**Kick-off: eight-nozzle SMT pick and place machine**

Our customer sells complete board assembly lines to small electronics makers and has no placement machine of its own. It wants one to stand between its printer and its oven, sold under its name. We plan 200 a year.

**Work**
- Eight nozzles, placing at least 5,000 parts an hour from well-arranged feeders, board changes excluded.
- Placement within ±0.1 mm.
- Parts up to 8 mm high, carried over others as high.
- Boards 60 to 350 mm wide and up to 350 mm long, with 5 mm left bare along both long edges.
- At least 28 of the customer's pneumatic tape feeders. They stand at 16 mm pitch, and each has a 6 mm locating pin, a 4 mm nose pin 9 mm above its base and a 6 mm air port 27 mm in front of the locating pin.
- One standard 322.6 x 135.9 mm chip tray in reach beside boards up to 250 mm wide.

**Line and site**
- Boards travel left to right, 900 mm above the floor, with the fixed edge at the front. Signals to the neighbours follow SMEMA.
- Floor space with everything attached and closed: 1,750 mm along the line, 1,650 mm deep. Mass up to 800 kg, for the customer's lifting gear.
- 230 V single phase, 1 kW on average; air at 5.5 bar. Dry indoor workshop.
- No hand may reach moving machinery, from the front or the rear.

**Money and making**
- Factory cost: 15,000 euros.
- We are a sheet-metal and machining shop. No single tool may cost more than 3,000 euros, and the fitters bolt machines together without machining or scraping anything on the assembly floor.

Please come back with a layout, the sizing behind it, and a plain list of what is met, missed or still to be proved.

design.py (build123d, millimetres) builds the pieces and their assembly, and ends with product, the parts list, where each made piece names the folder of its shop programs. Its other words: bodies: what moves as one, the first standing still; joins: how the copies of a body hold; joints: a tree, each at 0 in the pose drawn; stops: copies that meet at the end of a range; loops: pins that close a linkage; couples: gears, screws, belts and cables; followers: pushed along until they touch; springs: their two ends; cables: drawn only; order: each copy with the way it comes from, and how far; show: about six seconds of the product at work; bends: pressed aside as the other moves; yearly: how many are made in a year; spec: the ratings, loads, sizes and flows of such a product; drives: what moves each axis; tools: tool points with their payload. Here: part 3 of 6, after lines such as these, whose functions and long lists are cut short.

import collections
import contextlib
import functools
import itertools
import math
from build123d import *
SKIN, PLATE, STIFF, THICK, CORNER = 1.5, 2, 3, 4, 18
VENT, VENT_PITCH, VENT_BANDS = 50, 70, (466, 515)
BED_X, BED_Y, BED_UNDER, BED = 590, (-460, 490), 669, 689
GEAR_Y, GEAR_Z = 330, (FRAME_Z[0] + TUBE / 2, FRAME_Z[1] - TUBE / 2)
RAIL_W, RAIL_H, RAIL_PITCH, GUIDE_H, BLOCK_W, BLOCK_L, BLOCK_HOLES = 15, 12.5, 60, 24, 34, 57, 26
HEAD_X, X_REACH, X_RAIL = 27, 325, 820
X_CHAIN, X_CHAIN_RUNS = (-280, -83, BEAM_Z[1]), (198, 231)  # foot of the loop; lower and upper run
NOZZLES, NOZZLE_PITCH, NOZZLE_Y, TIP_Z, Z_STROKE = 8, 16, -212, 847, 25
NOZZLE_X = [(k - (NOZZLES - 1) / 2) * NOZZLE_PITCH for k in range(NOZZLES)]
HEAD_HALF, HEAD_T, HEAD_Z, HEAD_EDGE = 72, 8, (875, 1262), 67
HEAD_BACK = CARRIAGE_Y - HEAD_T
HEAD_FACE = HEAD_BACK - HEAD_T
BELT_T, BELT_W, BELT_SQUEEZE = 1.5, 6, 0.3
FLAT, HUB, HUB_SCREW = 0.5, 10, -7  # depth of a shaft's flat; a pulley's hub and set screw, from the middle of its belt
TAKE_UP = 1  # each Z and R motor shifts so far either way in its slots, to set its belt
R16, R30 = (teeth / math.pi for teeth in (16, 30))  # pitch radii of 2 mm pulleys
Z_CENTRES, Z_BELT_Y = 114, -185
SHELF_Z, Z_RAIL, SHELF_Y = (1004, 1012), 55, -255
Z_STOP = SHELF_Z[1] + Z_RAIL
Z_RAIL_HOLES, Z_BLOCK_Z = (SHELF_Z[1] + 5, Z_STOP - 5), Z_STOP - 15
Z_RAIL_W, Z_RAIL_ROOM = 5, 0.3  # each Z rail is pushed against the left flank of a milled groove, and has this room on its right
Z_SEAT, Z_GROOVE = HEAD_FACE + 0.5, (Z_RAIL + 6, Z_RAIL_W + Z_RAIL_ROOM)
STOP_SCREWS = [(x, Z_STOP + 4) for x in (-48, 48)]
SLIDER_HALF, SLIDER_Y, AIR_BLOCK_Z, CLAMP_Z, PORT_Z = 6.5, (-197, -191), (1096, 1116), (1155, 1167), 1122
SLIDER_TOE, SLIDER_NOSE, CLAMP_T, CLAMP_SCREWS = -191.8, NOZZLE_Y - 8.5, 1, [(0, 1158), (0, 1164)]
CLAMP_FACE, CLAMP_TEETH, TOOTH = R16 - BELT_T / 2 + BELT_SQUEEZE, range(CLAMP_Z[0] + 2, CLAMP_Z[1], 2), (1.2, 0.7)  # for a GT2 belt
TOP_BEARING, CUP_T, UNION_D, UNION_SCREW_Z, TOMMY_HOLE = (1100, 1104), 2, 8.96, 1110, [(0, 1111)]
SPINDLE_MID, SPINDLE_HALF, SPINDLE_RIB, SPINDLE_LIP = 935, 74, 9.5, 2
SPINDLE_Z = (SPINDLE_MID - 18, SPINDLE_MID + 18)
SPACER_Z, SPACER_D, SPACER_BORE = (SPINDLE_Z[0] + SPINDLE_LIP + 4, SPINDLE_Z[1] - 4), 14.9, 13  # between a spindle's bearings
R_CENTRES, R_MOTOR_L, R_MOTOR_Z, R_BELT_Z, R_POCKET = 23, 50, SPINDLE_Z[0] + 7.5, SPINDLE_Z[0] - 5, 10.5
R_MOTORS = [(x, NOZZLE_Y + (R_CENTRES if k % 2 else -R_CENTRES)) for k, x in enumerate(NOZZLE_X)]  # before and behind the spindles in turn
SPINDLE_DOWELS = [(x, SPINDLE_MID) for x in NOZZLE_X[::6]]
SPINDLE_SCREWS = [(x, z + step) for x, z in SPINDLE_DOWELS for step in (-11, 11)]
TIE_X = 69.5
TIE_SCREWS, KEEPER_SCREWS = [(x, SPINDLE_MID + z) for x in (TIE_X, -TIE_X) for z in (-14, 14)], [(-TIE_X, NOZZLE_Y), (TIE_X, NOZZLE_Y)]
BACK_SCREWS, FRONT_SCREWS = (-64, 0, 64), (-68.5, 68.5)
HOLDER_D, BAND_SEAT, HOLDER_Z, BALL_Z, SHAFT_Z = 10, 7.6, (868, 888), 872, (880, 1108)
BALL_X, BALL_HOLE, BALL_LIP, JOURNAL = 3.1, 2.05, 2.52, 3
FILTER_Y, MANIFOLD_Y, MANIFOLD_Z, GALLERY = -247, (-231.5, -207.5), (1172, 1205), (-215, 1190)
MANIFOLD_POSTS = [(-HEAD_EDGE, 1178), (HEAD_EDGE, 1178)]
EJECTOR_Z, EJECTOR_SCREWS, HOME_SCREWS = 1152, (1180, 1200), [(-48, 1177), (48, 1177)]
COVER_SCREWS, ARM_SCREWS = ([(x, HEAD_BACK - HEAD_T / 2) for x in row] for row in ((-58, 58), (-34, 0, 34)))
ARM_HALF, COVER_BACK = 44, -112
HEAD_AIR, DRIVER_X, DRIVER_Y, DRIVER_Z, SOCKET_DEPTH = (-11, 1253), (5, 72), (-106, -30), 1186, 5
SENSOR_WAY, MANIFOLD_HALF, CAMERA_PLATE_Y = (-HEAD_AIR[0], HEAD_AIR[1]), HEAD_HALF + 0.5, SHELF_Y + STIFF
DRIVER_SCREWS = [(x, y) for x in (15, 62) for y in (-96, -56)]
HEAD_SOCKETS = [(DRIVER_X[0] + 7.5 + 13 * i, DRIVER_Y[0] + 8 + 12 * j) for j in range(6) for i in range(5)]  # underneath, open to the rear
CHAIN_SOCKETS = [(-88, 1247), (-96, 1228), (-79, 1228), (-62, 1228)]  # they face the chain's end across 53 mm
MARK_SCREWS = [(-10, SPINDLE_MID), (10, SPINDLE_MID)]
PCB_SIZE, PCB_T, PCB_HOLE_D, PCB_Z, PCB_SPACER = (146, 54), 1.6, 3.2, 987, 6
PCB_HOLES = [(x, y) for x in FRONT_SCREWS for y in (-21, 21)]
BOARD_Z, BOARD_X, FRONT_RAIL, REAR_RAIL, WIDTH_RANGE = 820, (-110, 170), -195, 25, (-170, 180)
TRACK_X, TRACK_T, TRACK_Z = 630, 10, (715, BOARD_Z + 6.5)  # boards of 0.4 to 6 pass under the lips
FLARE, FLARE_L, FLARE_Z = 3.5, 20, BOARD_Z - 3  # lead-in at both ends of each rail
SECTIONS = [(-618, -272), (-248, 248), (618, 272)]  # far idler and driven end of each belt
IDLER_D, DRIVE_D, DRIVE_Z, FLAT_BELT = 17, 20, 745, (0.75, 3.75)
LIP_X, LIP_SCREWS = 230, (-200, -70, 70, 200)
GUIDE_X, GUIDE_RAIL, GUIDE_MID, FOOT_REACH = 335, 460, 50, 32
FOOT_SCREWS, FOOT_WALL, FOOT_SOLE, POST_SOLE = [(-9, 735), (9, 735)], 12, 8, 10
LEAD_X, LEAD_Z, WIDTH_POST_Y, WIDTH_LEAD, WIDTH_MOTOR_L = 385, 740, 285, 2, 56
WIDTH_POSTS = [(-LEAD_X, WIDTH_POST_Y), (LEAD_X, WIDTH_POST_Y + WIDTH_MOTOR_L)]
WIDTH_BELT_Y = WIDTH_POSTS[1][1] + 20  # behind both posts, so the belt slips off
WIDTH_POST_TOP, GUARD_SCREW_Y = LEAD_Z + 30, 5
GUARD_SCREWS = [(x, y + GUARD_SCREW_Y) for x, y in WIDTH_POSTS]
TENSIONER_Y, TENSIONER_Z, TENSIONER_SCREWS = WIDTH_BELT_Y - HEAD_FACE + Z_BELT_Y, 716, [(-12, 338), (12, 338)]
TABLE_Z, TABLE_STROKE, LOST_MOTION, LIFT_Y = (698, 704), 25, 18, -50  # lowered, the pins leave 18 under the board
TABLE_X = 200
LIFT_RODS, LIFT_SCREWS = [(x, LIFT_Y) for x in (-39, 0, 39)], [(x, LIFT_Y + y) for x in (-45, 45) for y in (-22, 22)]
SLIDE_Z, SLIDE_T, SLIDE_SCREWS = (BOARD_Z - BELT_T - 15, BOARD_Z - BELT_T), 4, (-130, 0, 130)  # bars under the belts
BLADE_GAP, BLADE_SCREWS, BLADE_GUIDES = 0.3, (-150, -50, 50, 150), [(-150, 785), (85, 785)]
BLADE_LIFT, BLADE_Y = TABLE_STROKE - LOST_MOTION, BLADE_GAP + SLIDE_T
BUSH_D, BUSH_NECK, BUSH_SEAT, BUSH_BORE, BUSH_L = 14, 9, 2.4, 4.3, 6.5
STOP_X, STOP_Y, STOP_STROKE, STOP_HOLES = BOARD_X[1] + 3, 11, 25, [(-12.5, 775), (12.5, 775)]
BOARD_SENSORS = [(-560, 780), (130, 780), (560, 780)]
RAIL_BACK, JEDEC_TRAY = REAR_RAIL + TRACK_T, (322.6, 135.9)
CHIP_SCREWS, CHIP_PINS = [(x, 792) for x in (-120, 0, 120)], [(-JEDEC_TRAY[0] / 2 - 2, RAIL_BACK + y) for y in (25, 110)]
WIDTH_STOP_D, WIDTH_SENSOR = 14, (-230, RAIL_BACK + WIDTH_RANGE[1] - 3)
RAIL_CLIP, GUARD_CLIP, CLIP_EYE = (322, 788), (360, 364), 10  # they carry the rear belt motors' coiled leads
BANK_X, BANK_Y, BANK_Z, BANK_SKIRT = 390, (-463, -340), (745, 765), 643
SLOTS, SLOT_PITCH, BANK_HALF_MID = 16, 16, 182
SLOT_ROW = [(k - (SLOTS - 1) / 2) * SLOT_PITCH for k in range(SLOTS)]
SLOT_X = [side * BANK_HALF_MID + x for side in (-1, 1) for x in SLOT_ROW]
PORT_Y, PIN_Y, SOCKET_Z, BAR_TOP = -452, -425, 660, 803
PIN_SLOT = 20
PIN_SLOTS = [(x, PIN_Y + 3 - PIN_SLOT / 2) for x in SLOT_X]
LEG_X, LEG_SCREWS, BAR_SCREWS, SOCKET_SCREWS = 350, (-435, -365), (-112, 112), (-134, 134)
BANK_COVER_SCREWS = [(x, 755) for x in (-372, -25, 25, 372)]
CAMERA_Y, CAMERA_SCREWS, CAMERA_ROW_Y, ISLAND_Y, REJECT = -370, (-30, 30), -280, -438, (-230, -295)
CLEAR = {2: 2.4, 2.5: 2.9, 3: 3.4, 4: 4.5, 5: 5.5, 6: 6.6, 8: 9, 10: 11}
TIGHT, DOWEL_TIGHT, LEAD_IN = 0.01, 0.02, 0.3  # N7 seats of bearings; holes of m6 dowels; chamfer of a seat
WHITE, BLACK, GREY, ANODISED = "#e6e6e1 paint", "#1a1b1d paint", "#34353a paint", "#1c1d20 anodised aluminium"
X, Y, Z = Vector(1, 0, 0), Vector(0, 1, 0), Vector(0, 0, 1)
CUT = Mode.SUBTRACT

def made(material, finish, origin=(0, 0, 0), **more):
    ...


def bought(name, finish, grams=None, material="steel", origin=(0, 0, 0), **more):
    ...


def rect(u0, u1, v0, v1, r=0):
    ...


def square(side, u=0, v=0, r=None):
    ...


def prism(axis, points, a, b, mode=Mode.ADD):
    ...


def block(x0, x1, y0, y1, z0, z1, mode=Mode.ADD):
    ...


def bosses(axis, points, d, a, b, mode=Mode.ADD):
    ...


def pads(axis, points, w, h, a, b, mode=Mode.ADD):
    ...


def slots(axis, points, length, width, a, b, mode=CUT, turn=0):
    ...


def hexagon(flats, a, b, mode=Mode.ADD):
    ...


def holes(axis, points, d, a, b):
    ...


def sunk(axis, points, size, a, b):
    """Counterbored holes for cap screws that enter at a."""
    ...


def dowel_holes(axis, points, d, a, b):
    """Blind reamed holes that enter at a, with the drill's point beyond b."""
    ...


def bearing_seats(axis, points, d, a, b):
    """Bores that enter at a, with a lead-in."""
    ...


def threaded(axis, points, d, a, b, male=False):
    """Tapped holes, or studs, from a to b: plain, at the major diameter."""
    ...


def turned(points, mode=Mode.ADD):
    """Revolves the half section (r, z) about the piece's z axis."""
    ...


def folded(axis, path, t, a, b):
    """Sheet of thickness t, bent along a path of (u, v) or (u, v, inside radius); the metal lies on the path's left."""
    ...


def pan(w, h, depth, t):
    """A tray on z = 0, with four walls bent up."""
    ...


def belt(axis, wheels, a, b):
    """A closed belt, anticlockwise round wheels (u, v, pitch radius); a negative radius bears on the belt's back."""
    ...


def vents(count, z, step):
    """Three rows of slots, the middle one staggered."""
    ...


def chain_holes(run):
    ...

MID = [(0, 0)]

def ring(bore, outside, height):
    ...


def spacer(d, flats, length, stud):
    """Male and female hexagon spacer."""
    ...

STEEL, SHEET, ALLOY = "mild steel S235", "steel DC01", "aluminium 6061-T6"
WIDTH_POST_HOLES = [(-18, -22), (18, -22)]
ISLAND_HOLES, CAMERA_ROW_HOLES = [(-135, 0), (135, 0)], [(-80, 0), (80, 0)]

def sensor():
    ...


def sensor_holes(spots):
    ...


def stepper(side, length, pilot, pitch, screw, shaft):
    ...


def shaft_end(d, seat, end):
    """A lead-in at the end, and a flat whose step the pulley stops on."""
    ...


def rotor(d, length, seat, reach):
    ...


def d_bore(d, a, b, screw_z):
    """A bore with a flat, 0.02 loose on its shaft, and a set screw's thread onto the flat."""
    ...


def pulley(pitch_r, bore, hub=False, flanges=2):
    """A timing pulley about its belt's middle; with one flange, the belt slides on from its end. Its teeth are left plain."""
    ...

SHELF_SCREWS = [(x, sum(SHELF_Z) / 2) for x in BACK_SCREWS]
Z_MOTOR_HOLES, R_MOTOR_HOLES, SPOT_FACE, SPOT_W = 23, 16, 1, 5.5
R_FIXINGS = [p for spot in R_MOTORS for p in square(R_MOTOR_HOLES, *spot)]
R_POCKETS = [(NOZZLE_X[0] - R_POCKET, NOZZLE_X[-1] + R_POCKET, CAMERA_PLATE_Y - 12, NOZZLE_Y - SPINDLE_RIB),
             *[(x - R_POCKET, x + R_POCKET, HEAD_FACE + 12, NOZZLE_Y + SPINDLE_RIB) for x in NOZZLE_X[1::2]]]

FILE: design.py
@made(ALLOY, ANODISED, (0, HEAD_FACE, SHELF_Z[0]))
def make_spring_shelf():
    with BuildPart() as part:
        block(-HEAD_HALF, HEAD_HALF, SHELF_Y, HEAD_FACE, *SHELF_Z)
        holes("z", [(x, y) for x in NOZZLE_X for y in (NOZZLE_Y, FILTER_Y)], 4.6, *SHELF_Z)
        threaded("y", SHELF_SCREWS, 3, HEAD_FACE, HEAD_FACE - 11)
        threaded("y", [(x, sum(SHELF_Z) / 2) for x in FRONT_SCREWS], 3, SHELF_Y, SHELF_Y + 9)
    return part.part


@made(ALLOY, ANODISED, (0, HEAD_FACE, Z_STOP))
def make_stop_bar():
    with BuildPart() as part:
        block(-63, 63, HEAD_FACE - 10, HEAD_FACE, Z_STOP, Z_STOP + 8)
        threaded("y", STOP_SCREWS, 3, HEAD_FACE, HEAD_FACE - 10)
    return part.part


def mini_section(play=0.0):
    flank = Z_RAIL_W / 2 + play
    half = [(flank, 0), (flank, 1.8), (flank - 0.3, 2.3), (flank, 2.8), (flank, 3.6 + play)]
    return [(x, Z_SEAT - y) for x, y in half + [(-x, y) for x, y in half[::-1]]]


@bought("miniature linear guide size 5, 55 long", "steel", 7, origin=(0, Z_SEAT, SHELF_Z[1]))
def make_z_rail():
    spots = [(0, z) for z in Z_RAIL_HOLES]
    with BuildPart() as part:
        prism("z", mini_section(), SHELF_Z[1] + 0.2, Z_STOP - 0.2)
        holes("y", spots, CLEAR[2], Z_SEAT, Z_SEAT - 4)
        holes("y", spots, 3.6, Z_SEAT - 2.8, Z_SEAT - 4)
    return part.part


@bought("low pan head screw M2x8 for miniature rails, head 3.4 x 0.7", "blackened steel", 0.2)
def make_rail_screw():
    with BuildPart() as part:
        bosses("z", MID, 3.4, 0, 0.7)
        threaded("z", MID, 2, 0, -8, male=True)
        hexagon(1.3, -0.3, 0.7, CUT)
    return part.part


Z_BLOCK_HOLES = [(-4, Z_BLOCK_Z), (4, Z_BLOCK_Z)]


@bought("miniature linear guide size 5, 55 long", "steel", 4, origin=(0, Z_SEAT, Z_BLOCK_Z))
def make_z_block():
    with BuildPart() as part:
        block(-6, 6, Z_SEAT - 6, Z_SEAT - 1.5, Z_BLOCK_Z - 9.5, Z_BLOCK_Z + 9.5)
        prism("z", mini_section(0.03), Z_BLOCK_Z - 10, Z_BLOCK_Z + 10, CUT)
        threaded("y", Z_BLOCK_HOLES, 2, Z_SEAT - 6, Z_SEAT - 4.5)
    return part.part


@made(ALLOY, ANODISED, (0, NOZZLE_Y, AIR_BLOCK_Z[0]))
def make_z_slider():
    """Spring, shaft, bearing and rotary union drop through its bore from above, and one set screw holds them."""
    front, back = SLIDER_Y
    foot, low, nose, finger = Z_SEAT - 6, SHELF_Z[1] + Z_STROKE, SLIDER_NOSE, Z_BELT_Y + BELT_W / 2
    with BuildPart() as part:
        prism("x", [(SLIDER_TOE, low), (foot, low), (foot, Z_STOP), (back, Z_STOP, 3.2), (back, CLAMP_Z[0], 3.2), (finger, CLAMP_Z[0]), (finger, CLAMP_Z[1]),
                    (front, CLAMP_Z[1]), (front, AIR_BLOCK_Z[1], 3.2), (nose, AIR_BLOCK_Z[1]), (nose, AIR_BLOCK_Z[0]), (front, AIR_BLOCK_Z[0], 3.2),
                    (front, Z_STOP - 7), (SLIDER_TOE, Z_STOP - 7, 3.2)],
              -SLIDER_HALF, SLIDER_HALF)
        bearing_seats("z", [(0, NOZZLE_Y)], 9, *AIR_BLOCK_Z[::-1])  # H7
        block(CLAMP_FACE, SLIDER_HALF, front, finger, CLAMP_Z[0] - 4, CLAMP_Z[1], CUT)  # the clamped strand
        pads("y", [(CLAMP_FACE, z) for z in CLAMP_TEETH], 2 * TOOTH[1], TOOTH[0], front, finger, CUT)
        block(-SLIDER_HALF, -3, back + 1, finger, CLAMP_Z[0] - 4, CLAMP_Z[1], CUT)  # the free strand
        holes("y", Z_BLOCK_HOLES, CLEAR[2], front, foot)
        threaded("y", [(0, UNION_SCREW_Z)], 3, nose, NOZZLE_Y - 2)
        threaded("y", CLAMP_SCREWS, 2, front, front + 7)
    return part.part


@made("stainless steel 304", "stainless steel", (0, SLIDER_Y[0], CLAMP_Z[0]))
def make_belt_clamp():  # screwed on from the front, it keeps the belt's teeth in the slider's grooves
    x, front = R16 + BELT_T / 2, SLIDER_Y[0]
    with BuildPart() as part:
        folded("z", [(x, Z_BELT_Y + BELT_W / 2), (x, front), (-4, front)], CLAMP_T, *CLAMP_Z)
        holes("y", CLAMP_SCREWS, 2.2, front, front - CLAMP_T)
    return part.part


Z_MOTOR = "closed-loop stepper motor NEMA 11, 36 V 1 A, 0.1 N m, with encoder"
R_MOTOR = "closed-loop stepper motor NEMA 8, 36 V 0.6 A, 0.03 N m, with encoder and index"


@bought(Z_MOTOR, "black paint", 135)
def make_z_motor():
    return stepper(28, 45, 22, Z_MOTOR_HOLES, 2.5, 5)


@bought(Z_MOTOR, "steel", 9)
def make_z_rotor():
    return rotor(5, 45, HEAD_BACK - Z_BELT_Y - HUB, HEAD_BACK - Z_BELT_Y + 4)


@bought(R_MOTOR, "black paint", 85)
def make_r_motor():
    return stepper(20, R_MOTOR_L, 15, R_MOTOR_HOLES, 2, 4)


@bought(R_MOTOR, "steel", 6)
def make_r_rotor():
    return rotor(4, R_MOTOR_L, R_MOTOR_Z - R_BELT_Z - HUB, R_MOTOR_Z - R_BELT_Z + 4)


@bought("timing pulley GT2 16 teeth, 7075, one flange, hub, D bore 5", "aluminium", 3, "aluminium")
def make_z_pulley():
    return pulley(R16, 5, hub=True, flanges=1)


@bought("timing pulley GT2 16 teeth, 7075, one flange, hub, D bore 4", "aluminium", 3, "aluminium")
def make_r_pulley():
    return pulley(R16, 4, hub=True, flanges=1)


@bought("timing pulley GT2 16 teeth, 7075, bore 6", "aluminium", 2, "aluminium")
def make_spindle_pulley():
    return pulley(R16, 5.98)


@bought("ball-bearing idler GT2 16 teeth on stud M3", "aluminium", 2, "aluminium")
def make_idler():
    return pulley(R16, 4.06)


@bought("ball-bearing idler GT2 16 teeth on stud M3", "steel", 2)
def make_idler_stud():
    middle = HEAD_FACE - Z_BELT_Y
    with BuildPart() as part:
        turned([(0, 0), (3, 0), (3, middle - 4.1), (2, middle - 4.1), (2, middle + 4.1), (3, middle + 4.1), (3, middle + 5.1), (0, middle + 5.1)])
        hexagon(2, middle + 2.5, middle + 5.1, CUT)
        threaded("z", MID, 3, 0, -6, male=True)
    return part.part


@bought("timing belt GT2 260 x 6", "black rubber", 2, "rubber")
def make_z_belt():
    with BuildPart() as part:
        belt("z", [(0, 0, R16), (0, -Z_CENTRES, R16)], -BELT_W / 2, BELT_W / 2)
    return part.part


@bought("timing belt GT2 78 x 6", "black rubber", 1, "rubber")
def make_r_belt():
    with BuildPart() as part:
        belt("z", [(0, -R_CENTRES / 2, R16), (0, R_CENTRES / 2, R16)], -BELT_W / 2, BELT_W / 2)
    return part.part


# The spring runs on the nozzle's shaft and lifts with 3.9 to 6.8 N, against 2.3 N of weight, friction and motor detent.
SPRING_WIRE, SPRING_D, SPRING_COILS, SPRING_FREE, SPRING_TOP = 0.6, 6, 64, 121, TOP_BEARING[0] - CUP_T
SPRING_FITTED = SPRING_TOP - SHELF_Z[1]


@made("stainless steel 304", "stainless steel")
def make_return_spring():
    return ring(SPRING_D - 2 * SPRING_WIRE, SPRING_D, SPRING_FITTED)


CUP_D, CUP_BORE, CUP_RECESS = 8.8, 4.3, (7, 0.5)


@made("brass C360", "brass")
def make_spring_cup():  # it puts the spring's force on the bearing's outer ring
    with BuildPart() as part:
        bosses("z", MID, CUP_D, 0, CUP_T)
        holes("z", MID, CUP_BORE, 0, CUP_T)
        holes("z", MID, CUP_RECESS[0], CUP_T - CUP_RECESS[1], CUP_T)
    return part.part


@made(ALLOY, ANODISED, (0, NOZZLE_Y, SPINDLE_Z[0]))
def make_spindle_block():
    """Both bearings of a spindle lie in one bore. The motors stand in its pockets; belts and motor screws lie open underneath."""
    low, high = SPINDLE_Z
    spindles = [(x, NOZZLE_Y) for x in NOZZLE_X]
    with BuildPart() as part:
        block(-SPINDLE_HALF, SPINDLE_HALF, CAMERA_PLATE_Y, HEAD_FACE, low, high)
        for pocket in R_POCKETS:
            prism("z", rect(*pocket, 5), R_MOTOR_Z, high, CUT)
        bearing_seats("z", spindles, 15, high, low + SPINDLE_LIP)  # for the 6700 bearings, H7
        holes("z", spindles, 13, low, high)
        holes("z", R_MOTORS, 15 + 2 * TAKE_UP, low, R_MOTOR_Z)  # NEMA 8
        slots("z", R_FIXINGS, CLEAR[2] + 2 * TAKE_UP, CLEAR[2], low, R_MOTOR_Z, turn=90)
        threaded("z", KEEPER_SCREWS, 3, high, high - 9)
        threaded("y", SPINDLE_SCREWS, 4, HEAD_FACE, HEAD_FACE - 11)
        dowel_holes("y", SPINDLE_DOWELS, 4.05, HEAD_FACE, HEAD_FACE - 7)
        threaded("y", TIE_SCREWS, 3, CAMERA_PLATE_Y, CAMERA_PLATE_Y + 9)
    return part.part


@made("stainless steel 304", "stainless steel", (0, NOZZLE_Y, SPINDLE_Z[1]))
def make_spindle_keeper():
    z = (SPINDLE_Z[1], SPINDLE_Z[1] + PLATE)
    with BuildPart() as part:
        prism("z", rect(-SPINDLE_HALF, SPINDLE_HALF, NOZZLE_Y - SPINDLE_RIB, NOZZLE_Y + SPINDLE_RIB, 2), *z)
        holes("z", [(x, NOZZLE_Y) for x in NOZZLE_X], 13, *z)
        holes("z", KEEPER_SCREWS, CLEAR[3], *z)
    return part.part


@made(ALLOY, "aluminium", (0, 0, SPACER_Z[0]))
def make_bearing_spacer():  # between the outer rings
    with BuildPart() as part:
        bosses("z", MID, SPACER_D, *SPACER_Z)
        chamfer(part.edges().sort_by(Axis.Z)[0], LEAD_IN)
        holes("z", MID, SPACER_BORE, *SPACER_Z)
    return part.part


@bought("ball bearing 6700 ZZ, 10 x 15 x 4", "steel", 0.7)
def make_spindle_inner_ring():
    return ring(10, 11.6, 4)


@bought("ball bearing 6700 ZZ, 10 x 15 x 4", "steel", 1.2)
def make_spindle_outer_ring():
    return ring(11.7, 15, 4)


@bought("ball bearing MR93 ZZ, 3 x 9 x 4", "steel")
def make_air_inner_ring():
    return ring(JOURNAL, 5, 4)


@bought("ball bearing MR93 ZZ, 3 x 9 x 4", "steel")
def make_air_outer_ring():
    return ring(5.1, 9, 4)


SPLINE = "hollow ball spline 4 x 228, ends turned to 3, with sleeve nut"


@bought(SPLINE, "steel", 17, origin=(0, 0, SHAFT_Z[0]))
def make_spline_shaft():
    with BuildPart() as part:
        bosses("z", MID, JOURNAL, SHAFT_Z[0], TOP_BEARING[1])
        chamfer(part.edges().sort_by(Axis.Z)[0], LEAD_IN)
        threaded("z", MID, JOURNAL, TOP_BEARING[1] - 1, SHAFT_Z[1], male=True)
        bosses("z", MID, 4, HOLDER_Z[1], TOP_BEARING[0])
        holes("z", MID, 1.5, *SHAFT_Z)
        pads("z", [(-2.02, 0), (2.02, 0)], 1, 1, HOLDER_Z[1], AIR_BLOCK_Z[0] - 5, CUT)  # ball tracks
    return part.part


@bought(SPLINE, "steel", 22, origin=(0, 0, SPINDLE_MID))
def make_spline_nut():
    low, high = R_BELT_Z - 4, SPINDLE_Z[1]
    with BuildPart() as part:
        bosses("z", MID, 10, R_BELT_Z + 4, high)
        chamfer(part.edges().filter_by(GeomType.CIRCLE), LEAD_IN)
        bosses("z", MID, 6, low, high)  # for the pulley
        chamfer(part.edges().sort_by(Axis.Z)[0], LEAD_IN)
        bosses("z", MID, 11, *SPACER_Z)  # shoulders for both inner rings
        holes("z", MID, 4.06, low, high)
        pads("z", [(-2.05, 0), (2.05, 0)], 1, 0.94, *SPINDLE_Z)
    return part.part

@made("brass C360", "brass", (0, 0, HOLDER_Z[0]))
def make_nozzle_holder():
    (low, high), r = HOLDER_Z, HOLDER_D / 2
    with BuildPart() as part:
        turned([(2.5, low), (r - 0.3, low), (r, low + 0.3), (r, BALL_Z - 1.5), (BAND_SEAT / 2, BALL_Z - 1.5), (BAND_SEAT / 2, BALL_Z + 1.5),
                (r, BALL_Z + 1.5), (r, high), (JOURNAL / 2 + 0.01, high), (JOURNAL / 2 + 0.01, low + 10), (2.5, low + 10)])
        for side in (-1, 1):  # the drill's point leaves a lip that keeps the ball when the nozzle is out
            holes("x", [(0, BALL_Z)], BALL_HOLE, side * r, side * BALL_LIP)
            with Locations(Plane((side * BALL_LIP, 0, BALL_Z - low), z_dir=-X * side)):
                Cone(BALL_HOLE / 2, 0, 0.3 * BALL_HOLE, align=(Align.CENTER, Align.CENTER, Align.MIN), mode=CUT)
        threaded("y", [(0, high - 4)], 2.5, -r, 0)
    return part.part


@bought("BALL 2", "steel")
def make_detent_ball():
    with BuildPart() as part:
        Sphere(1)
    return part.part


@bought("elastic band, bore 6 x 2.8 x 1.2, silicone", "black rubber", 0.1, "silicone")
def make_detent_band():
    return ring(BAND_SEAT, HOLDER_D, 2.8)  # stretched; the balls stand 0.3 into it, and it presses each with 1.2 N


@bought("SMT nozzle, sprung ceramic tip, 4.5 mm cushion, two detent notches", "blackened steel", 3, origin=(0, 0, HOLDER_Z[0]))
def make_nozzle():
    """Each ball lies on both flanks of a sloping vee: the two draw the flange up with 1.4 N, and carry 5 N mm."""
    seat, slope, flank = HOLDER_Z[0], math.radians(30), math.radians(30)
    apex = 1 / math.cos(flank)
    with BuildPart() as part:
        turned([(0.4, TIP_Z), (0.7, TIP_Z), (0.7, TIP_Z + 4), (2, TIP_Z + 9), (2, seat - 3), (5, seat - 3), (5, seat), (2.48, seat),
                (2.48, seat + 7), (1.9, seat + 8.5), (0.4, seat + 8.5)])
        for side in (-1, 1):
            notch = Plane((side * BALL_X, 0, BALL_Z), Y * side, (side * math.sin(slope), 0, math.cos(slope)))
            prism(notch, [(0, apex), (-3, apex - 3 * math.tan(flank)), (3, apex - 3 * math.tan(flank))], -1.2, 1.5, CUT)
    return part.part


UNION = "miniature rotary union M3 with lip seal and bearing, vacuum to 0.7 MPa"


@bought(UNION, "nickel", 6, "aluminium", (0, 0, TOP_BEARING[1]))
def make_union_body():
    low = TOP_BEARING[1]
    with BuildPart() as part:
        bosses("z", MID, UNION_D, low, AIR_BLOCK_Z[1])
        chamfer(part.edges().sort_by(Axis.Z)[0], LEAD_IN)
        prism("z", rect(-6, 6, -7, 6, 1), AIR_BLOCK_Z[1], PORT_Z + 4)
        holes("z", MID, 5.06, low, low + 10.05)
        holes("x", TOMMY_HOLE, 1.2, 0, UNION_D / 2)  # under the seal: a pin holds the rotor while it is screwed on
        holes("z", MID, 1.6, low, PORT_Z + 1)
        holes("y", [(0, PORT_Z)], 1.6, -7, 0)
        threaded("y", [(0, PORT_Z)], 3, -7, -3)
    return part.part


@bought(UNION, "steel", 1, origin=(0, 0, TOP_BEARING[1]))
def make_union_rotor():  # screwed onto the shaft with thread sealant, it clamps the bearing's inner ring
    low = TOP_BEARING[1]
    with BuildPart() as part:
        bosses("z", MID, 5, low, low + 10)
        holes("z", MID, 1.6, low, low + 10)
        holes("x", TOMMY_HOLE, 1.2, 1.5, 2.5)
        threaded("z", MID, JOURNAL, low, low + 5.5)
    return part.part


@bought("barbed elbow M3 for 4 mm hose", "nickel", 2, "brass", (0, NOZZLE_Y - 7, PORT_Z))
def make_hose_elbow():
    face = NOZZLE_Y - 7
    with BuildPart() as part:
        block(-3, 3, face - 9, face, PORT_Z - 3, PORT_Z + 3)
        threaded("y", [(0, PORT_Z)], 3, face, face + 3, male=True)
        bosses("z", [(0, face - 6)], 3, PORT_Z - 8, PORT_Z - 3)
        holes("y", [(0, PORT_Z)], 1.6, face - 7, face + 3)
        holes("z", [(0, face - 6)], 1.5, PORT_Z - 8, PORT_Z)
    return part.part


@made(ALLOY, ANODISED, (0, *GALLERY))
def make_manifold():
    front, back = MANIFOLD_Y
    with BuildPart() as part:
        block(-MANIFOLD_HALF, MANIFOLD_HALF, front, back, *MANIFOLD_Z)
        holes("x", [GALLERY], 6.8, -MANIFOLD_HALF, MANIFOLD_HALF)
        for side in (-1, 1):
            threaded("x", [GALLERY], 8, side * MANIFOLD_HALF, side * (HEAD_HALF - 11))
        holes("y", [(x, GALLERY[1]) for x in NOZZLE_X], 2.5, front, GALLERY[0])
        holes("y", MANIFOLD_POSTS, CLEAR[4], front, back)
        threaded("z", [(HEAD_AIR[0], GALLERY[0])], 5, MANIFOLD_Z[1], GALLERY[1])
        threaded("y", [(x, z) for x in NOZZLE_X for z in EJECTOR_SCREWS], 3, front, front + 9)
        threaded("y", HOME_SCREWS, 3, back, back - 9)
    return part.part


@bought("hexagon spacer M4 x 30, steel", "nickel", 9)
def make_manifold_post():
    return spacer(4, 7, HEAD_FACE - MANIFOLD_Y[1], 7)


@bought("hexagon spacer M3 x 6", "nickel", 1, "brass")
def make_board_spacer():
    return spacer(3, 5, PCB_SPACER, 5)


@bought("push-in fitting M5 for 6 mm tube", "nickel", 5, "brass")
def make_air_fitting():
    with BuildPart() as part:
        hexagon(10, 0, 16)
        threaded("z", MID, 5, 0, -5, male=True)
        holes("z", MID, 6, 5, 16)
        holes("z", MID, 2.5, -5, 5)
    return part.part


# The release air is throttled, and a relief valve keeps it at 0.03 MPa: 0.6 N on a blocked nozzle, against the 1.4 N of its detent.
EJECTOR = "vacuum ejector 24 V 2 W with suction and release valves, release throttle and relief valve, pressure sensor and base gasket"


@bought(EJECTOR, "#c9c6c0 plastic", 40, "PBT", (0, MANIFOLD_Y[0], GALLERY[1]))
def make_ejector():
    y = (MANIFOLD_Y[0], MANIFOLD_Y[0] - 30)
    with BuildPart() as part:
        prism("y", rect(-7, 7, EJECTOR_Z, MANIFOLD_Z[1], 1), *y)
        holes("y", [(0, z) for z in EJECTOR_SCREWS], CLEAR[3], *y)
        holes("y", [(0, GALLERY[1])], 2.5, y[0], y[0] - 6)
        holes("z", [(0, FILTER_Y)], 6, EJECTOR_Z, EJECTOR_Z + 10)
        bosses("z", [(-3.5, y[0] - 6), (3.5, y[0] - 6)], 5, MANIFOLD_Z[1], MANIFOLD_Z[1] + 6)  # needles of the throttle and the relief valve
    return part.part


@bought(EJECTOR, "#d0202a plastic", 5, "PBT", (0, MANIFOLD_Y[0] - 30, EJECTOR_Z))
def make_vacuum_sensor():
    y = MANIFOLD_Y[0] - 30
    with BuildPart() as part:
        prism("y", rect(-7, 7, EJECTOR_Z + 7, EJECTOR_Z + 23, 2), y, y - 11)
        bosses("y", [(0, EJECTOR_Z + 15)], 6, y - 11, y - 13)
    return part.part


@bought("in-line vacuum filter, stem 6, outlet for 4 mm hose", "aluminium", 12, "aluminium", (0, 0, SHELF_Z[1]))
def make_vacuum_filter():
    low = SHELF_Z[1]
    with BuildPart() as part:
        turned([(0, low - 6), (2.2, low - 6), (2.2, low), (5, low), (5, low + 36), (3.5, low + 39), (3.5, EJECTOR_Z - 32), (5, EJECTOR_Z - 29),
                (5, EJECTOR_Z), (3, EJECTOR_Z), (3, EJECTOR_Z + 9), (1.5, EJECTOR_Z + 9), (1.5, low + 6), (0, low + 6)])
        bosses("y", [(0, low + 10)], 3, 4, 9)
        holes("y", [(0, low + 10)], 1.5, 0, 9)
    return part.part


@bought("optical home sensor strip 24 V, 8 ways at 16 mm", "black plastic", 20, "PBT", (0, MANIFOLD_Y[1], HOME_SCREWS[0][1]))
def make_home_sensor_strip():
    with BuildPart() as part:
        block(-61, 61, MANIFOLD_Y[1], MANIFOLD_Y[1] + 4, 1170, 1182)
        pads("y", [(x, 1173) for x in NOZZLE_X], 8, 6, MANIFOLD_Y[1], SLIDER_Y[1])
        holes("y", HOME_SCREWS, CLEAR[3], MANIFOLD_Y[1], MANIFOLD_Y[1] + 4)
    return part.part


@made("aluminium 5052-H32", GREY, (0, HEAD_BACK, HEAD_Z[1]))
def make_head_cover():
    top, half = HEAD_Z[1] + PLATE, HEAD_HALF + 2 * PLATE
    with BuildPart() as part:
        folded("y", [(half, 1170), (half, top), (-half, top), (-half, 1170)], PLATE, SHELF_Y + 2 * PLATE, COVER_BACK)
        folded("x", [(COVER_BACK, top), (SHELF_Y, top), (SHELF_Y, MANIFOLD_Z[1] + 3)], PLATE, 1 - HEAD_HALF, HEAD_HALF - 1)
        prism("z", rect(-ARM_HALF - 1, ARM_HALF + 1, HEAD_FACE - 3, 0, 2), top, HEAD_Z[1], CUT)  # it lifts off round the chain arm
        holes("z", COVER_SCREWS, CLEAR[3], top, HEAD_Z[1])
    return part.part


@made("aluminium 5052-H32", GREY, (0, HEAD_BACK, HEAD_Z[1]))
def make_chain_arm():  # it carries the chain's end and the head's driver
    z = (HEAD_Z[1], HEAD_Z[1] + STIFF)
    half = [(ARM_HALF, HEAD_FACE - 2, 2), (ARM_HALF, COVER_BACK + 2, 2), (HEAD_HALF, COVER_BACK + 2, 3), (HEAD_HALF, -45, 3)]
    with BuildPart() as part:
        prism("z", half + [(-x, y, r) for x, y, r in half[::-1]], *z)
        holes("z", DRIVER_SCREWS, CLEAR[3], *z)
        holes("z", ARM_SCREWS + [(X_CHAIN[0] + s - HEAD_X, X_CHAIN[1] + v) for s, v in chain_holes(X_CHAIN_RUNS[1])], CLEAR[4], *z)
    return part.part


HEAD_DRIVER = "EtherCAT stepper driver 36 V, 16 axes of 1 A, with encoder and sensor inputs, RS-422 port and network coupler"


@bought(HEAD_DRIVER, "black paint", 380, "aluminium", (0, X_CHAIN[1], HEAD_Z[1]))
def make_head_driver():
    with BuildPart() as part:
        prism("z", rect(*DRIVER_X, *DRIVER_Y, 2), DRIVER_Z, HEAD_Z[1])
        pads("z", HEAD_SOCKETS, 10, 7, DRIVER_Z, DRIVER_Z + SOCKET_DEPTH, CUT)  # keyed sockets
        pads("x", CHAIN_SOCKETS, 13, 11, DRIVER_X[0], DRIVER_X[0] + SOCKET_DEPTH, CUT)
        threaded("z", DRIVER_SCREWS, 3, HEAD_Z[1], HEAD_Z[1] - 9)
    return part.part


@made(SHEET, BLACK, (0, SHELF_Y, SPINDLE_MID))
def make_camera_plate():
    y = (SHELF_Y, CAMERA_PLATE_Y)
    half = [(58, 884, 2), (74, 912, 2), (74, 972, 2), (60, 972, 2), (60, 956, 2)]
    with BuildPart() as part:
        prism("y", half + [(-x, z, r) for x, z, r in half[::-1]], *y)
        holes("y", MARK_SCREWS + TIE_SCREWS, CLEAR[3], *y)
        threaded("y", [(x, PCB_Z + v) for x, v in PCB_HOLES if v < 0], 3, *y)
    return part.part


@made("stainless steel 304", "stainless steel", (TIE_X, SHELF_Y, SPINDLE_MID))
def make_tie_plate():
    y = (SHELF_Y - 2, SHELF_Y)
    with BuildPart() as part:
        prism("y", [(x, SPINDLE_MID + z, 2) for x, z in ((74, -20), (74, 20), (50, 20), (40, 8), (40, -8), (50, -20))], *y)
        holes("y", TIE_SCREWS[:2], CLEAR[3], *y)
    return part.part


@bought("mark camera 1.3 MP GigE 24 V 3 W with lens and ring light", "#3a3b3f paint", 110, "aluminium", (0, 0, SPINDLE_MID))
def make_mark_camera():
    with BuildPart() as part:
        prism("z", square(29, r=2), 925, 956)
        turned([(0, 886), (8, 886), (11, 882), (14, 882), (14, 895), (10, 895), (10, 925), (0, 925)])
        threaded("y", MARK_SCREWS, 3, 14.5, 9)
    return part.part


@made("FR4", "#16241c plastic")
def make_driver_board():
    with BuildPart() as part:
        prism("z", rect(-PCB_SIZE[0] / 2, PCB_SIZE[0] / 2, -PCB_SIZE[1] / 2, PCB_SIZE[1] / 2), 0, PCB_T)
        holes("z", PCB_HOLES, PCB_HOLE_D, 0, PCB_T)
    return part.part


# ---------------------------------------------------------------- Conveyor

IDLER_R, DRIVE_R = (IDLER_D + BELT_T) / 2, (DRIVE_D + BELT_T) / 2
IDLER_Z = BOARD_Z - BELT_T - IDLER_D / 2
BELT_MOTOR_HOLES, WIDTH_MOTOR_HOLES, LEAD_NUT_HOLES = 31, 47.14, [(0, -12), (0, 12)]


def section_wheels(far, driven):
    """Far idler, end idler, drive pulley and snub idler of one belt: (x, z, pitch radius)."""
    way = math.copysign(1, far - driven)
    return [(far, IDLER_Z, IDLER_R), (driven, IDLER_Z, IDLER_R), (driven + 12 * way, DRIVE_Z, DRIVE_R), (driven + 36 * way, IDLER_Z - 2 * IDLER_R, -IDLER_R)]


SLIDE_X = [sum(section) / 2 for section in SECTIONS[::2]]


def slide_holes(stations, middle=0):
    return [(middle + x, SLIDE_Z[0] + 4) for x in stations]


def conveyor_rail(inner, outer):
    wheels = [section_wheels(*section) for section in SECTIONS]
    prism("y", rect(-TRACK_X, TRACK_X, *TRACK_Z), inner, outer)
    for end in (-1, 1):
        mouth = [(end * (TRACK_X - FLARE_L), inner), (end * TRACK_X, inner + math.copysign(FLARE, outer - inner)), (end * TRACK_X, inner)]
        prism("z", mouth, FLARE_Z, TRACK_Z[1], CUT)
    threaded("y", [w[k][:2] for w in wheels for k in (0, 1, 3)], 5, inner, outer)
    holes("y", [w[2][:2] for w in wheels], 22, inner, outer)  # NEMA 17
    sunk("y", [p for w in wheels for p in square(BELT_MOTOR_HOLES, *w[2][:2])], 3, inner, outer)
    sunk("y", [(x + u, z) for x in (-GUIDE_X, GUIDE_X) for u, z in FOOT_SCREWS], 5, inner, outer)
    threaded("y", [p for x in SLIDE_X for p in slide_holes(SLIDE_SCREWS, x)], 3, inner, outer)
    threaded("y", BLADE_GUIDES, 4, inner, outer)
    threaded("z", [(x, (inner + outer) / 2) for x in LIP_SCREWS], 3, TRACK_Z[1], TRACK_Z[1] - 10)


@made(ALLOY, ANODISED, (0, FRONT_RAIL, BOARD_Z))
def make_front_rail():
    y = (FRONT_RAIL, FRONT_RAIL - TRACK_T)
    seats = [(-LEAD_X, LEAD_Z), (LEAD_X, LEAD_Z)]
    with BuildPart() as part:
        conveyor_rail(*y)
        bearing_seats("y", seats, 22 - TIGHT, FRONT_RAIL, FRONT_RAIL - 7)  # seats of the 608 bearings
        holes("y", seats, 16, *y)
        threaded("y", sensor_holes(BOARD_SENSORS), 3, *y)
        threaded("y", [(STOP_X + u, z) for u, z in STOP_HOLES], 4, *y)
    return part.part


@made(ALLOY, ANODISED, (0, REAR_RAIL, BOARD_Z))
def make_rear_rail():
    y = (REAR_RAIL, RAIL_BACK)
    with BuildPart() as part:
        conveyor_rail(*y)
        prism("y", rect(-TABLE_X - 7, TABLE_X + 7, BED, TABLE_Z[1] + TABLE_STROKE + 7, 7), *y, CUT)  # over the raised table and its screws
        threaded("y", CHIP_SCREWS, 5, *y)
        threaded("y", [RAIL_CLIP], 4, *y)
        holes("y", [(-LEAD_X, LEAD_Z), (LEAD_X, LEAD_Z)], 16, *y)
        threaded("y", [(x, LEAD_Z + v) for x in (-LEAD_X, LEAD_X) for _, v in LEAD_NUT_HOLES], 4, *y)
    return part.part


@made("stainless steel 304", "blackened steel", (0, 0, TRACK_Z[1]))
def make_board_lip():
    with BuildPart() as part:
        prism("z", [(-LIP_X, TRACK_T), (-LIP_X, 0), (10 - LIP_X, -3), (LIP_X - 10, -3), (LIP_X, 0), (LIP_X, TRACK_T)], TRACK_Z[1], TRACK_Z[1] + 2)
        holes("z", [(x, TRACK_T / 2) for x in LIP_SCREWS], CLEAR[3], TRACK_Z[1], TRACK_Z[1] + 2)
    return part.part


def slide_bar(far, driven):
    half = abs(far - driven) / 2 - 13
    block(-half, half, -SLIDE_T / 2, SLIDE_T / 2, *SLIDE_Z)


@made(ALLOY, ANODISED, (0, 0, SLIDE_Z[0]))
def make_belt_bed():
    with BuildPart() as part:
        slide_bar(*SECTIONS[0])
        holes("y", slide_holes(SLIDE_SCREWS), CLEAR[3], -SLIDE_T / 2, SLIDE_T / 2)
    return part.part


@made(ALLOY, ANODISED, (0, 0, SLIDE_Z[0]))
def make_clamp_bar():  # it carries the work belt, and lifts belt and board against the lip
    with BuildPart() as part:
        slide_bar(*SECTIONS[1])
        threaded("y", slide_holes(BLADE_SCREWS), 3, -SLIDE_T / 2, SLIDE_T / 2)
    return part.part


@made("stainless steel 304", "blackened steel", (0, 0, SLIDE_Z[0]))
def make_clamp_blade():  # it hangs on two bushes until the table meets its feet
    low, top, y = TABLE_Z[1] + LOST_MOTION, SLIDE_Z[0] + 7, (-PLATE / 2, PLATE / 2)  # 8 mm parts under the board pass over it
    feet = [(-195, low), (-150, low), (-140, low + 10), (50, low + 10), (60, low), (106, low)]
    notch = [(106, 800, 5), (195, 800, 3)]  # round the board sensor and the stop
    with BuildPart() as part:
        prism("y", feet + notch + [(195, top, 3), (-195, top, 3)], *y)
        holes("y", slide_holes(BLADE_SCREWS), CLEAR[3], *y)
        for x, z in BLADE_GUIDES:
            prism("y", rect(x - BUSH_NECK / 2 - 0.2, x + BUSH_NECK / 2 + 0.2, z - BUSH_NECK / 2 - BLADE_LIFT, z + BUSH_NECK / 2, 4), *y, CUT)
    return part.part


@made("brass C360", "brass")
def make_blade_bush():
    collar, bore, neck = BUSH_L - BUSH_SEAT, BUSH_BORE / 2, BUSH_NECK / 2
    with BuildPart() as part:
        turned([(bore, 0), (BUSH_D / 2, 0), (BUSH_D / 2, collar), (neck, collar), (neck, BUSH_L - 0.3), (neck - 0.3, BUSH_L), (bore, BUSH_L)])
    return part.part


def rail_foot(seat):
    """Stands behind the rail's outer face, y = 0."""
    with BuildPart() as part:
        prism("x", [(0, seat), (52, seat), (52, seat + FOOT_SOLE), (FOOT_WALL, seat + FOOT_SOLE), (FOOT_WALL, 745), (0, 745)], -BLOCK_W / 2, BLOCK_W / 2)
        holes("z", square(BLOCK_HOLES, 0, FOOT_REACH), CLEAR[4], seat, seat + FOOT_SOLE)
        threaded("y", FOOT_SCREWS, 5, 0, 12)
    return part.part


@made(ALLOY, ANODISED, (0, 0, BED))
def make_front_rail_foot():
    return rail_foot(BED)


@made(ALLOY, ANODISED, (0, 0, BED + GUIDE_H))
def make_rear_rail_foot():
    return rail_foot(BED + GUIDE_H)


BELT_MOTOR = "stepper motor NEMA 17, 36 V 1.5 A, 0.5 N m"


@bought(BELT_MOTOR, "black paint", 300)
def make_belt_motor():
    return stepper(42, 40, 22, BELT_MOTOR_HOLES, 3, 5)


@bought(BELT_MOTOR, "steel", 8)
def make_belt_rotor():
    return rotor(5, 40, TRACK_T + 0.5, TRACK_T + 12)


@bought("flat belt pulley 20, D bore 5", "aluminium", 7, "aluminium")
def make_belt_pulley():
    with BuildPart() as part:
        turned([(0, 0.5), (DRIVE_D / 2, 0.5), (DRIVE_D / 2, 4), (DRIVE_D / 2 + 2, 4), (DRIVE_D / 2 + 2, 6), (6, 6), (6, 12), (0, 12)])
        d_bore(5, 0, 12, 9)
    return part.part


@bought("flanged ball-bearing idler 17 x 4.2 on stud M5 with sunk head", "steel", 6)
def make_belt_idler():
    with BuildPart() as part:
        turned([(3.03, 0.5), (IDLER_D / 2, 0.5), (IDLER_D / 2, 4), (IDLER_D / 2 + 1, 4), (IDLER_D / 2 + 1, 4.7), (3.8, 4.7), (3.8, 3.2), (3.03, 3.2)])
    return part.part


@bought("flanged ball-bearing idler 17 x 4.2 on stud M5 with sunk head", "steel", 2.5)
def make_belt_idler_stud():
    with BuildPart() as part:
        turned([(0, 0), (5, 0), (5, 0.4), (3, 0.4), (3, 3.3), (3.5, 3.3), (3.5, 4.6), (0, 4.6)])
        hexagon(3, 2, 4.6, CUT)
        threaded("z", MID, 5, 0, -9, male=True)
    return part.part


def conveyor_belt(far, driven):
    """Drawn about the belt's middle plane, from its end idler."""
    with BuildPart() as part:
        half = (FLAT_BELT[1] - FLAT_BELT[0]) / 2
        belt("y", section_wheels(abs(far - driven), 0), -half, half)
    return part.part


@bought("antistatic elastic belt 3 x 1.5, endless, 4% stretch, short", "#2f8f6a plastic", 4.5, "rubber", (0, 0, BOARD_Z))
def make_end_belt():
    return conveyor_belt(*SECTIONS[0])


@bought("antistatic elastic belt 3 x 1.5, endless, 4% stretch, long", "#2f8f6a plastic", 6, "rubber", (0, 0, BOARD_Z))
def make_middle_belt():
    return conveyor_belt(*SECTIONS[1])


def width_post():
    prism("x", [(-32, BED), (12, BED), (12, WIDTH_POST_TOP), (0, WIDTH_POST_TOP), (0, BED + POST_SOLE), (-32, BED + POST_SOLE)], -29, 29)
    holes("z", WIDTH_POST_HOLES, CLEAR[6], BED, BED + POST_SOLE)
    threaded("z", [(0, GUARD_SCREW_Y)], 4, WIDTH_POST_TOP, WIDTH_POST_TOP - 8.5)


@made(ALLOY, ANODISED, (0, 0, BED))
def make_width_motor_post():
    with BuildPart() as part:
        width_post()
        holes("y", [(0, LEAD_Z)], 38.1, 0, 12)  # NEMA 23
        holes("y", square(WIDTH_MOTOR_HOLES, 0, LEAD_Z), CLEAR[4], 0, 12)
    return part.part


@made(ALLOY, ANODISED, (0, 0, BED))
def make_width_bearing_post():
    with BuildPart() as part:
        width_post()
        bearing_seats("y", [(0, LEAD_Z)], 22 - TIGHT, 0, 7)  # seat of the 608 bearing
        holes("y", [(0, LEAD_Z)], 16, 0, 12)
    return part.part


@made(SHEET, BLACK, (0, WIDTH_POST_Y, WIDTH_POST_TOP))
def make_belt_guard():
    front, back, top, half = WIDTH_POST_Y - 6, WIDTH_BELT_Y + 14, WIDTH_POST_TOP, LEAD_X + 29
    low = BED + 11  # cables pass under it, a finger doesn't
    with BuildPart() as part:
        folded("x", [(front, low), (front, top), (back, top), (back, low)], SKIN, -half, half)
        pads("y", [(-GUIDE_X, low), (GUIDE_X, low)], RAIL_W + 5, 8, front - SKIN, front, CUT)  # over the guide rails
        pads("y", [(-LEAD_X, low), (LEAD_X, low)], 11.5, 2 * (LEAD_Z + 7 - low), front - SKIN, front, CUT)  # over the lead screws
        holes("z", GUARD_SCREWS + [GUARD_CLIP], 5, top, top + SKIN)
    return part.part


@made(SHEET, BLACK, (0, TENSIONER_Y, BED))
def make_tensioner_bracket():
    with BuildPart() as part:
        folded("x", [(TENSIONER_Y - 24, BED), (TENSIONER_Y, BED), (TENSIONER_Y, LEAD_Z - 2)], PLATE, -20, 20)
        holes("z", TENSIONER_SCREWS, CLEAR[4], BED, BED + PLATE)
        prism("y", rect(-1.7, 1.7, TENSIONER_Z - 15, TENSIONER_Z + 15, 1.5), TENSIONER_Y, TENSIONER_Y - PLATE, CUT)
    return part.part


WIDTH_MOTOR, WIDTH_SCREW = "stepper motor NEMA 23, 36 V 2.8 A, 1.2 N m, with rear shaft, lead screw Tr10x2 and nut", "lead screw Tr10x2 with nut"


@bought(WIDTH_MOTOR, "black paint", 600)
def make_width_motor():
    with BuildPart() as part:
        add(stepper(56.4, WIDTH_MOTOR_L, 38.1, WIDTH_MOTOR_HOLES, 4, 8))
        holes("z", MID, 8.06, -WIDTH_MOTOR_L, 0)
    return part.part


def lead_screw(post_y):
    with BuildPart() as part:
        bosses("z", MID, 10, 0, post_y - FRONT_RAIL)
        bosses("z", MID, 8, post_y - WIDTH_BELT_Y - HUB, post_y - FRONT_RAIL + 9)
        chamfer(part.edges().sort_by(Axis.Z)[-1], 0.5)
        shaft_end(8, post_y - WIDTH_BELT_Y + 4, post_y - WIDTH_BELT_Y - HUB)
    return part.part


def lead_nut():
    with BuildPart() as part:
        turned([(5.05, -14), (7.95, -14), (7.95, 0), (16, 0), (16, 5), (5.05, 5)])
        holes("z", LEAD_NUT_HOLES, CLEAR[4], 0, 5)
    return part.part


@bought(WIDTH_MOTOR, "steel", 420)
def make_driven_lead_screw():
    return lead_screw(WIDTH_POSTS[0][1])


@bought(WIDTH_SCREW, "steel", 290)
def make_second_lead_screw():
    return lead_screw(WIDTH_POSTS[1][1])


@bought(WIDTH_MOTOR, "brass", 40, "bronze")
def make_driven_lead_nut():
    return lead_nut()


@bought(WIDTH_SCREW, "brass", 40, "bronze")
def make_second_lead_nut():
    return lead_nut()


@bought("BEARING 608", "steel")
def make_lead_inner_ring():
    return ring(8, 12.5, 7)


@bought("BEARING 608", "steel")
def make_lead_outer_ring():
    return ring(12.6, 22, 7)


@bought("timing pulley GT2 30 teeth, hub, D bore 8", "aluminium", 7, "aluminium")
def make_width_pulley():
    return pulley(R30, 8, hub=True)


@bought("timing belt GT2 1600 x 6", "black rubber", 13, "rubber")
def make_width_belt():
    with BuildPart() as part:
        belt("z", [(-LEAD_X, 0, R30), (0, TENSIONER_Z - LEAD_Z, R16), (LEAD_X, 0, R30)], -BELT_W / 2, BELT_W / 2)
    return part.part


LIFT, STOPPER = "guided air cylinder, bore 32, stroke 25", "free-mount air cylinder, bore 16, rod 6, stroke 25"
PISTON_Z = BED_UNDER - 20 - TABLE_STROKE


@bought(LIFT, "aluminium", 780, "aluminium", (0, 0, BED_UNDER))
def make_lift_cylinder():
    with BuildPart() as part:
        prism("z", rect(-56, 56, LIFT_Y - 30, LIFT_Y + 30, 4), PISTON_Z - 20, BED_UNDER)
        slots("z", LIFT_RODS[1:2], 102, 24, PISTON_Z - 10, PISTON_Z + TABLE_STROKE)
        holes("z", LIFT_RODS, 16.06, PISTON_Z, BED_UNDER)
        threaded("z", LIFT_SCREWS, 6, BED_UNDER, BED_UNDER - 14)
    return part.part


@bought(LIFT, "chrome", 480, origin=(0, 0, BED_UNDER))
def make_lift_piston():
    with BuildPart() as part:
        slots("z", LIFT_RODS[1:2], 101.8, 23.8, PISTON_Z - 10, PISTON_Z, Mode.ADD)
        bosses("z", LIFT_RODS, 16, PISTON_Z, TABLE_Z[0])
        threaded("z", LIFT_RODS, 6, TABLE_Z[0], TABLE_Z[0] - 14)
    return part.part


@made(STEEL, "blackened steel", (0, 0, TABLE_Z[0]))
def make_clamp_table():
    with BuildPart() as part:
        prism("z", rect(-TABLE_X, TABLE_X, FRONT_RAIL + 2, REAR_RAIL + WIDTH_RANGE[1] - 2, 3), *TABLE_Z)
        holes("z", LIFT_RODS, CLEAR[6], *TABLE_Z)
    return part.part


@bought("board support pin with magnet base", "steel", 45, origin=(0, 0, TABLE_Z[1]))
def make_support_pin():
    low, top = TABLE_Z[1], BOARD_Z - LOST_MOTION
    with BuildPart() as part:
        turned([(0, low), (11, low), (11, low + 12), (3, low + 16), (3, top - 8), (1, top), (0, top)])
    return part.part


@bought(STOPPER, "aluminium", 75, "aluminium", (0, 0, 760))
def make_stop_cylinder():
    with BuildPart() as part:
        block(-16, 16, -STOP_Y, 10, 764 - STOP_STROKE, 794)
        holes("z", MID, 16, 784 - STOP_STROKE - 5, 784)
        holes("z", MID, 6.06, 784, 794)
        holes("y", STOP_HOLES, CLEAR[4], -STOP_Y, 10)
    return part.part


@bought(STOPPER, "chrome", 15, origin=(0, 0, 760))
def make_stop_pin():
    with BuildPart() as part:
        bosses("z", MID, 15.9, 779, 784)
        bosses("z", MID, 6, 784, BOARD_Z + 5)
    return part.part


@bought("optical board sensor 24 V", "black plastic", 12, "PBT")
def make_board_sensor():
    return sensor()


@bought("circuit board 280 x 219, the work", "#1f6b45 plastic", 180, "FR4", prop=True)
def make_work_board():
    with BuildPart() as part:
        block(*BOARD_X, 0.3, REAR_RAIL - FRONT_RAIL - 0.3, 0, PCB_T)
    return part.part


@made(SHEET, GREY, (0, RAIL_BACK, BOARD_Z))
def make_chip_tray_table():
    """It rides on the rear rail. A JEDEC tray lies against the rail and two pins, and two magnets keep it there.
    The mark camera reaches all of the tray beside boards to 280 wide, the nozzles beside boards to 340."""
    with BuildPart() as part:
        folded("x", [(RAIL_BACK + 160, BOARD_Z), (RAIL_BACK, BOARD_Z), (RAIL_BACK, 780)], STIFF, -190, 190)
        holes("y", CHIP_SCREWS, CLEAR[5], RAIL_BACK, RAIL_BACK + STIFF)
        holes("z", CHIP_PINS, 4 - DOWEL_TIGHT, BOARD_Z, BOARD_Z - STIFF)
    return part.part


@bought("MAGNET 20x6", "nickel")
def make_tray_magnet():
    with BuildPart() as part:
        bosses("z", MID, 20, 0, 6)
    return part.part


@bought("stop post 14 x 36, hexagon socket, stud M6", "blackened steel", 42)
def make_width_stop():
    with BuildPart() as part:
        bosses("z", MID, WIDTH_STOP_D, 0, 36)
        hexagon(5, 31, 36, CUT)
        threaded("z", MID, 6, 0, -12, male=True)
    return part.part


@bought("cable clip 12, stud M4", "black plastic", 4, "PA6")
def make_cable_clip():
    with BuildPart() as part:
        prism("x", [(-8, 0), (8, 0), (8, CLIP_EYE + 8, 7), (-8, CLIP_EYE + 8, 7)], -5, 5)
        holes("x", [(0, CLIP_EYE)], 12, -5, 5)
        threaded("z", MID, 4, 0, -8, male=True)
    return part.part


# ---------------------------------------------------------------- Feeder bank and upward cameras

BAR_Y = BANK_Y[1] - 10


@made(ALLOY, ANODISED, (0, BANK_Y[0], BANK_Z[1]))
def make_feeder_plate():
    z = BANK_Z[::-1]
    with BuildPart() as part:
        block(-BANK_X, BANK_X, *BANK_Y, *BANK_Z)
        holes("z", [(x, PORT_Y) for x in SLOT_X], 6, *z)
        # A feeder's locating pin drops into its slot and slides home with the nose pin; its latch then bears on the slot's front end
        slots("z", PIN_SLOTS, PIN_SLOT, 6, *z, turn=90)
        holes("z", [(0, CAMERA_Y)], 44, *z)
        holes("z", [(x, CAMERA_Y) for x in CAMERA_SCREWS], CLEAR[4], *z)
        sunk("z", [(x, y) for x in (-LEG_X, LEG_X) for y in LEG_SCREWS], 8, *z)
        threaded("z", [(x + u, BAR_Y) for x in (-BANK_HALF_MID, BANK_HALF_MID) for u in BAR_SCREWS], 5, *z)
        threaded("y", BANK_COVER_SCREWS, 4, BANK_Y[0], BANK_Y[0] + 12)
    return part.part


@made(ALLOY, ANODISED, (0, sum(LEG_SCREWS) / 2, BED))
def make_feeder_leg():
    with BuildPart() as part:
        block(-15, 15, LEG_SCREWS[0] - 15, LEG_SCREWS[1] + 15, BED, BANK_Z[0])
        holes("z", [(0, y) for y in LEG_SCREWS], CLEAR[8], BED, BANK_Z[0])
    return part.part


@made(ALLOY, ANODISED, (0, BAR_Y, BANK_Z[1]))
def make_feeder_bar():
    with BuildPart() as part:
        block(-132, 132, BAR_Y - 10, BAR_Y + 10, BANK_Z[1], BAR_TOP)
        holes("y", [(x, BANK_Z[1] + 9) for x in SLOT_ROW], 4.1, BAR_Y - 10, BAR_Y + 10)  # for the feeders' nose pins
        sunk("z", [(x, BAR_Y) for x in BAR_SCREWS], 5, BAR_TOP, BANK_Z[1])
    return part.part


@made("acrylic", "#8fb4ea plastic", (0, BAR_Y, BAR_TOP))
def make_slot_strip():
    with BuildPart() as part:
        prism("y", rect(-112, 112, BAR_TOP - 16, BAR_TOP - 1, 1), BAR_Y - 11, BAR_Y - 10)
    return part.part


@bought("feeder air port, press-in, 6 mm with barb", "nickel", 3, "brass")
def make_feeder_port():
    with BuildPart() as part:
        turned([(1, -26), (1.5, -26), (1.5, -12), (3.015, -10), (3.015, 0), (4, 0), (4, 1.5), (1, 1.5)])
    return part.part


SOCKET_HOLES = [(x + u, SOCKET_Z) for x in (-BANK_HALF_MID, BANK_HALF_MID) for u in SOCKET_SCREWS]


@made(SHEET, BLACK, (0, BANK_Y[0], BANK_SKIRT))
def make_feeder_cover():
    y = (BANK_Y[0] - SKIN, BANK_Y[0])
    with BuildPart() as part:
        folded("x", [(y[0], BANK_Z[1] - 1), (y[0], BANK_SKIRT), (y[0] + 25, BANK_SKIRT)], SKIN, -BANK_X, BANK_X)
        slots("y", vents(8, 720, 9), VENT, 4, *y)
        holes("y", [(x, SOCKET_Z) for x in SLOT_X], 10.5, *y)
        holes("y", SOCKET_HOLES, CLEAR[3], *y)
        holes("y", BANK_COVER_SCREWS, CLEAR[4], *y)
    return part.part


@bought("feeder socket strip 24 V, 16 ways at 16 mm", "#77787c plastic", 110, "PBT")
def make_socket_strip():
    sockets = [(x, 0) for x in SLOT_ROW]
    with BuildPart() as part:
        block(-140, 140, -7, 7, -14, 0)
        bosses("z", sockets, 10, 0, 4)
        holes("z", sockets, 7, -4, 4)
        threaded("z", [(x, 0) for x in SOCKET_SCREWS], 3, 0, -8)
    return part.part

@bought("feeder valve island 24 V, 16 solenoid valves with hose tails, serial input", "black plastic", 700, "aluminium")
def make_feeder_valves():
    tails, top = [(x, PORT_Y - ISLAND_Y) for x in SLOT_ROW], BANK_Z[0] - BED - 1  # pushed onto the ports' barbs
    with BuildPart() as part:
        block(-142, 142, -20, 20, 0, 12)
        pads("z", [(x, 0) for x in SLOT_ROW], 12, 36, 12, 38)
        bosses("z", tails, 5, 38, top)
        holes("z", tails, 3, 32, top)
        holes("z", ISLAND_HOLES, CLEAR[4], 0, 12)
    return part.part


PRECISION_CAMERA = "upward camera 5 MP GigE 24 V 6 W with lens and light box"


@bought(PRECISION_CAMERA, "black paint", 420, "aluminium")
def make_precision_camera():
    with BuildPart() as part:
        prism("z", rect(-40, 40, -30, 30, 2), 0, 53)
        turned([(0, 20), (12, 20), (24, 51), (24, 53), (0, 53)], CUT)
        pads("z", MID, 70, 52, 51, 53, CUT)
        bosses("z", MID, 30, -30, 0)
        prism("z", square(29, r=2), -60, -30)
        threaded("z", [(x, 0) for x in CAMERA_SCREWS], 4, 0, 12)
    return part.part


@bought(PRECISION_CAMERA, "#8e9496 plastic", 18, "glass", (0, 0, 51))
def make_camera_glass():
    with BuildPart() as part:
        pads("z", MID, 70, 52, 51, 53)
    return part.part


@bought("row of eight upward cameras with lights, 16 mm pitch, GigE 24 V 12 W", "black paint", 800, "aluminium")
def make_camera_row():
    with BuildPart() as part:
        block(-88, 88, -20, 20, 0, 6)
        block(-70, 70, -20, 20, 6, 96)
        holes("z", [(x, 0) for x in NOZZLE_X], 13, 88, 96)
        holes("z", CAMERA_ROW_HOLES, CLEAR[4], 0, 6)
    return part.part


@made("stainless steel 304", "stainless steel")
def make_reject_tray():
    with BuildPart() as part:
        pan(110, 70, 25, 1.2)
    return part.part


# ---------------------------------------------------------------- Electrics and air

GEAR_SCREWS = [(y, z) for y in (-GEAR_Y, GEAR_Y) for z in GEAR_Z]


def din_screws(length, u=0, v=0):
    return [(u + side * (length / 2 - 7), v) for side in (-1, 1)]
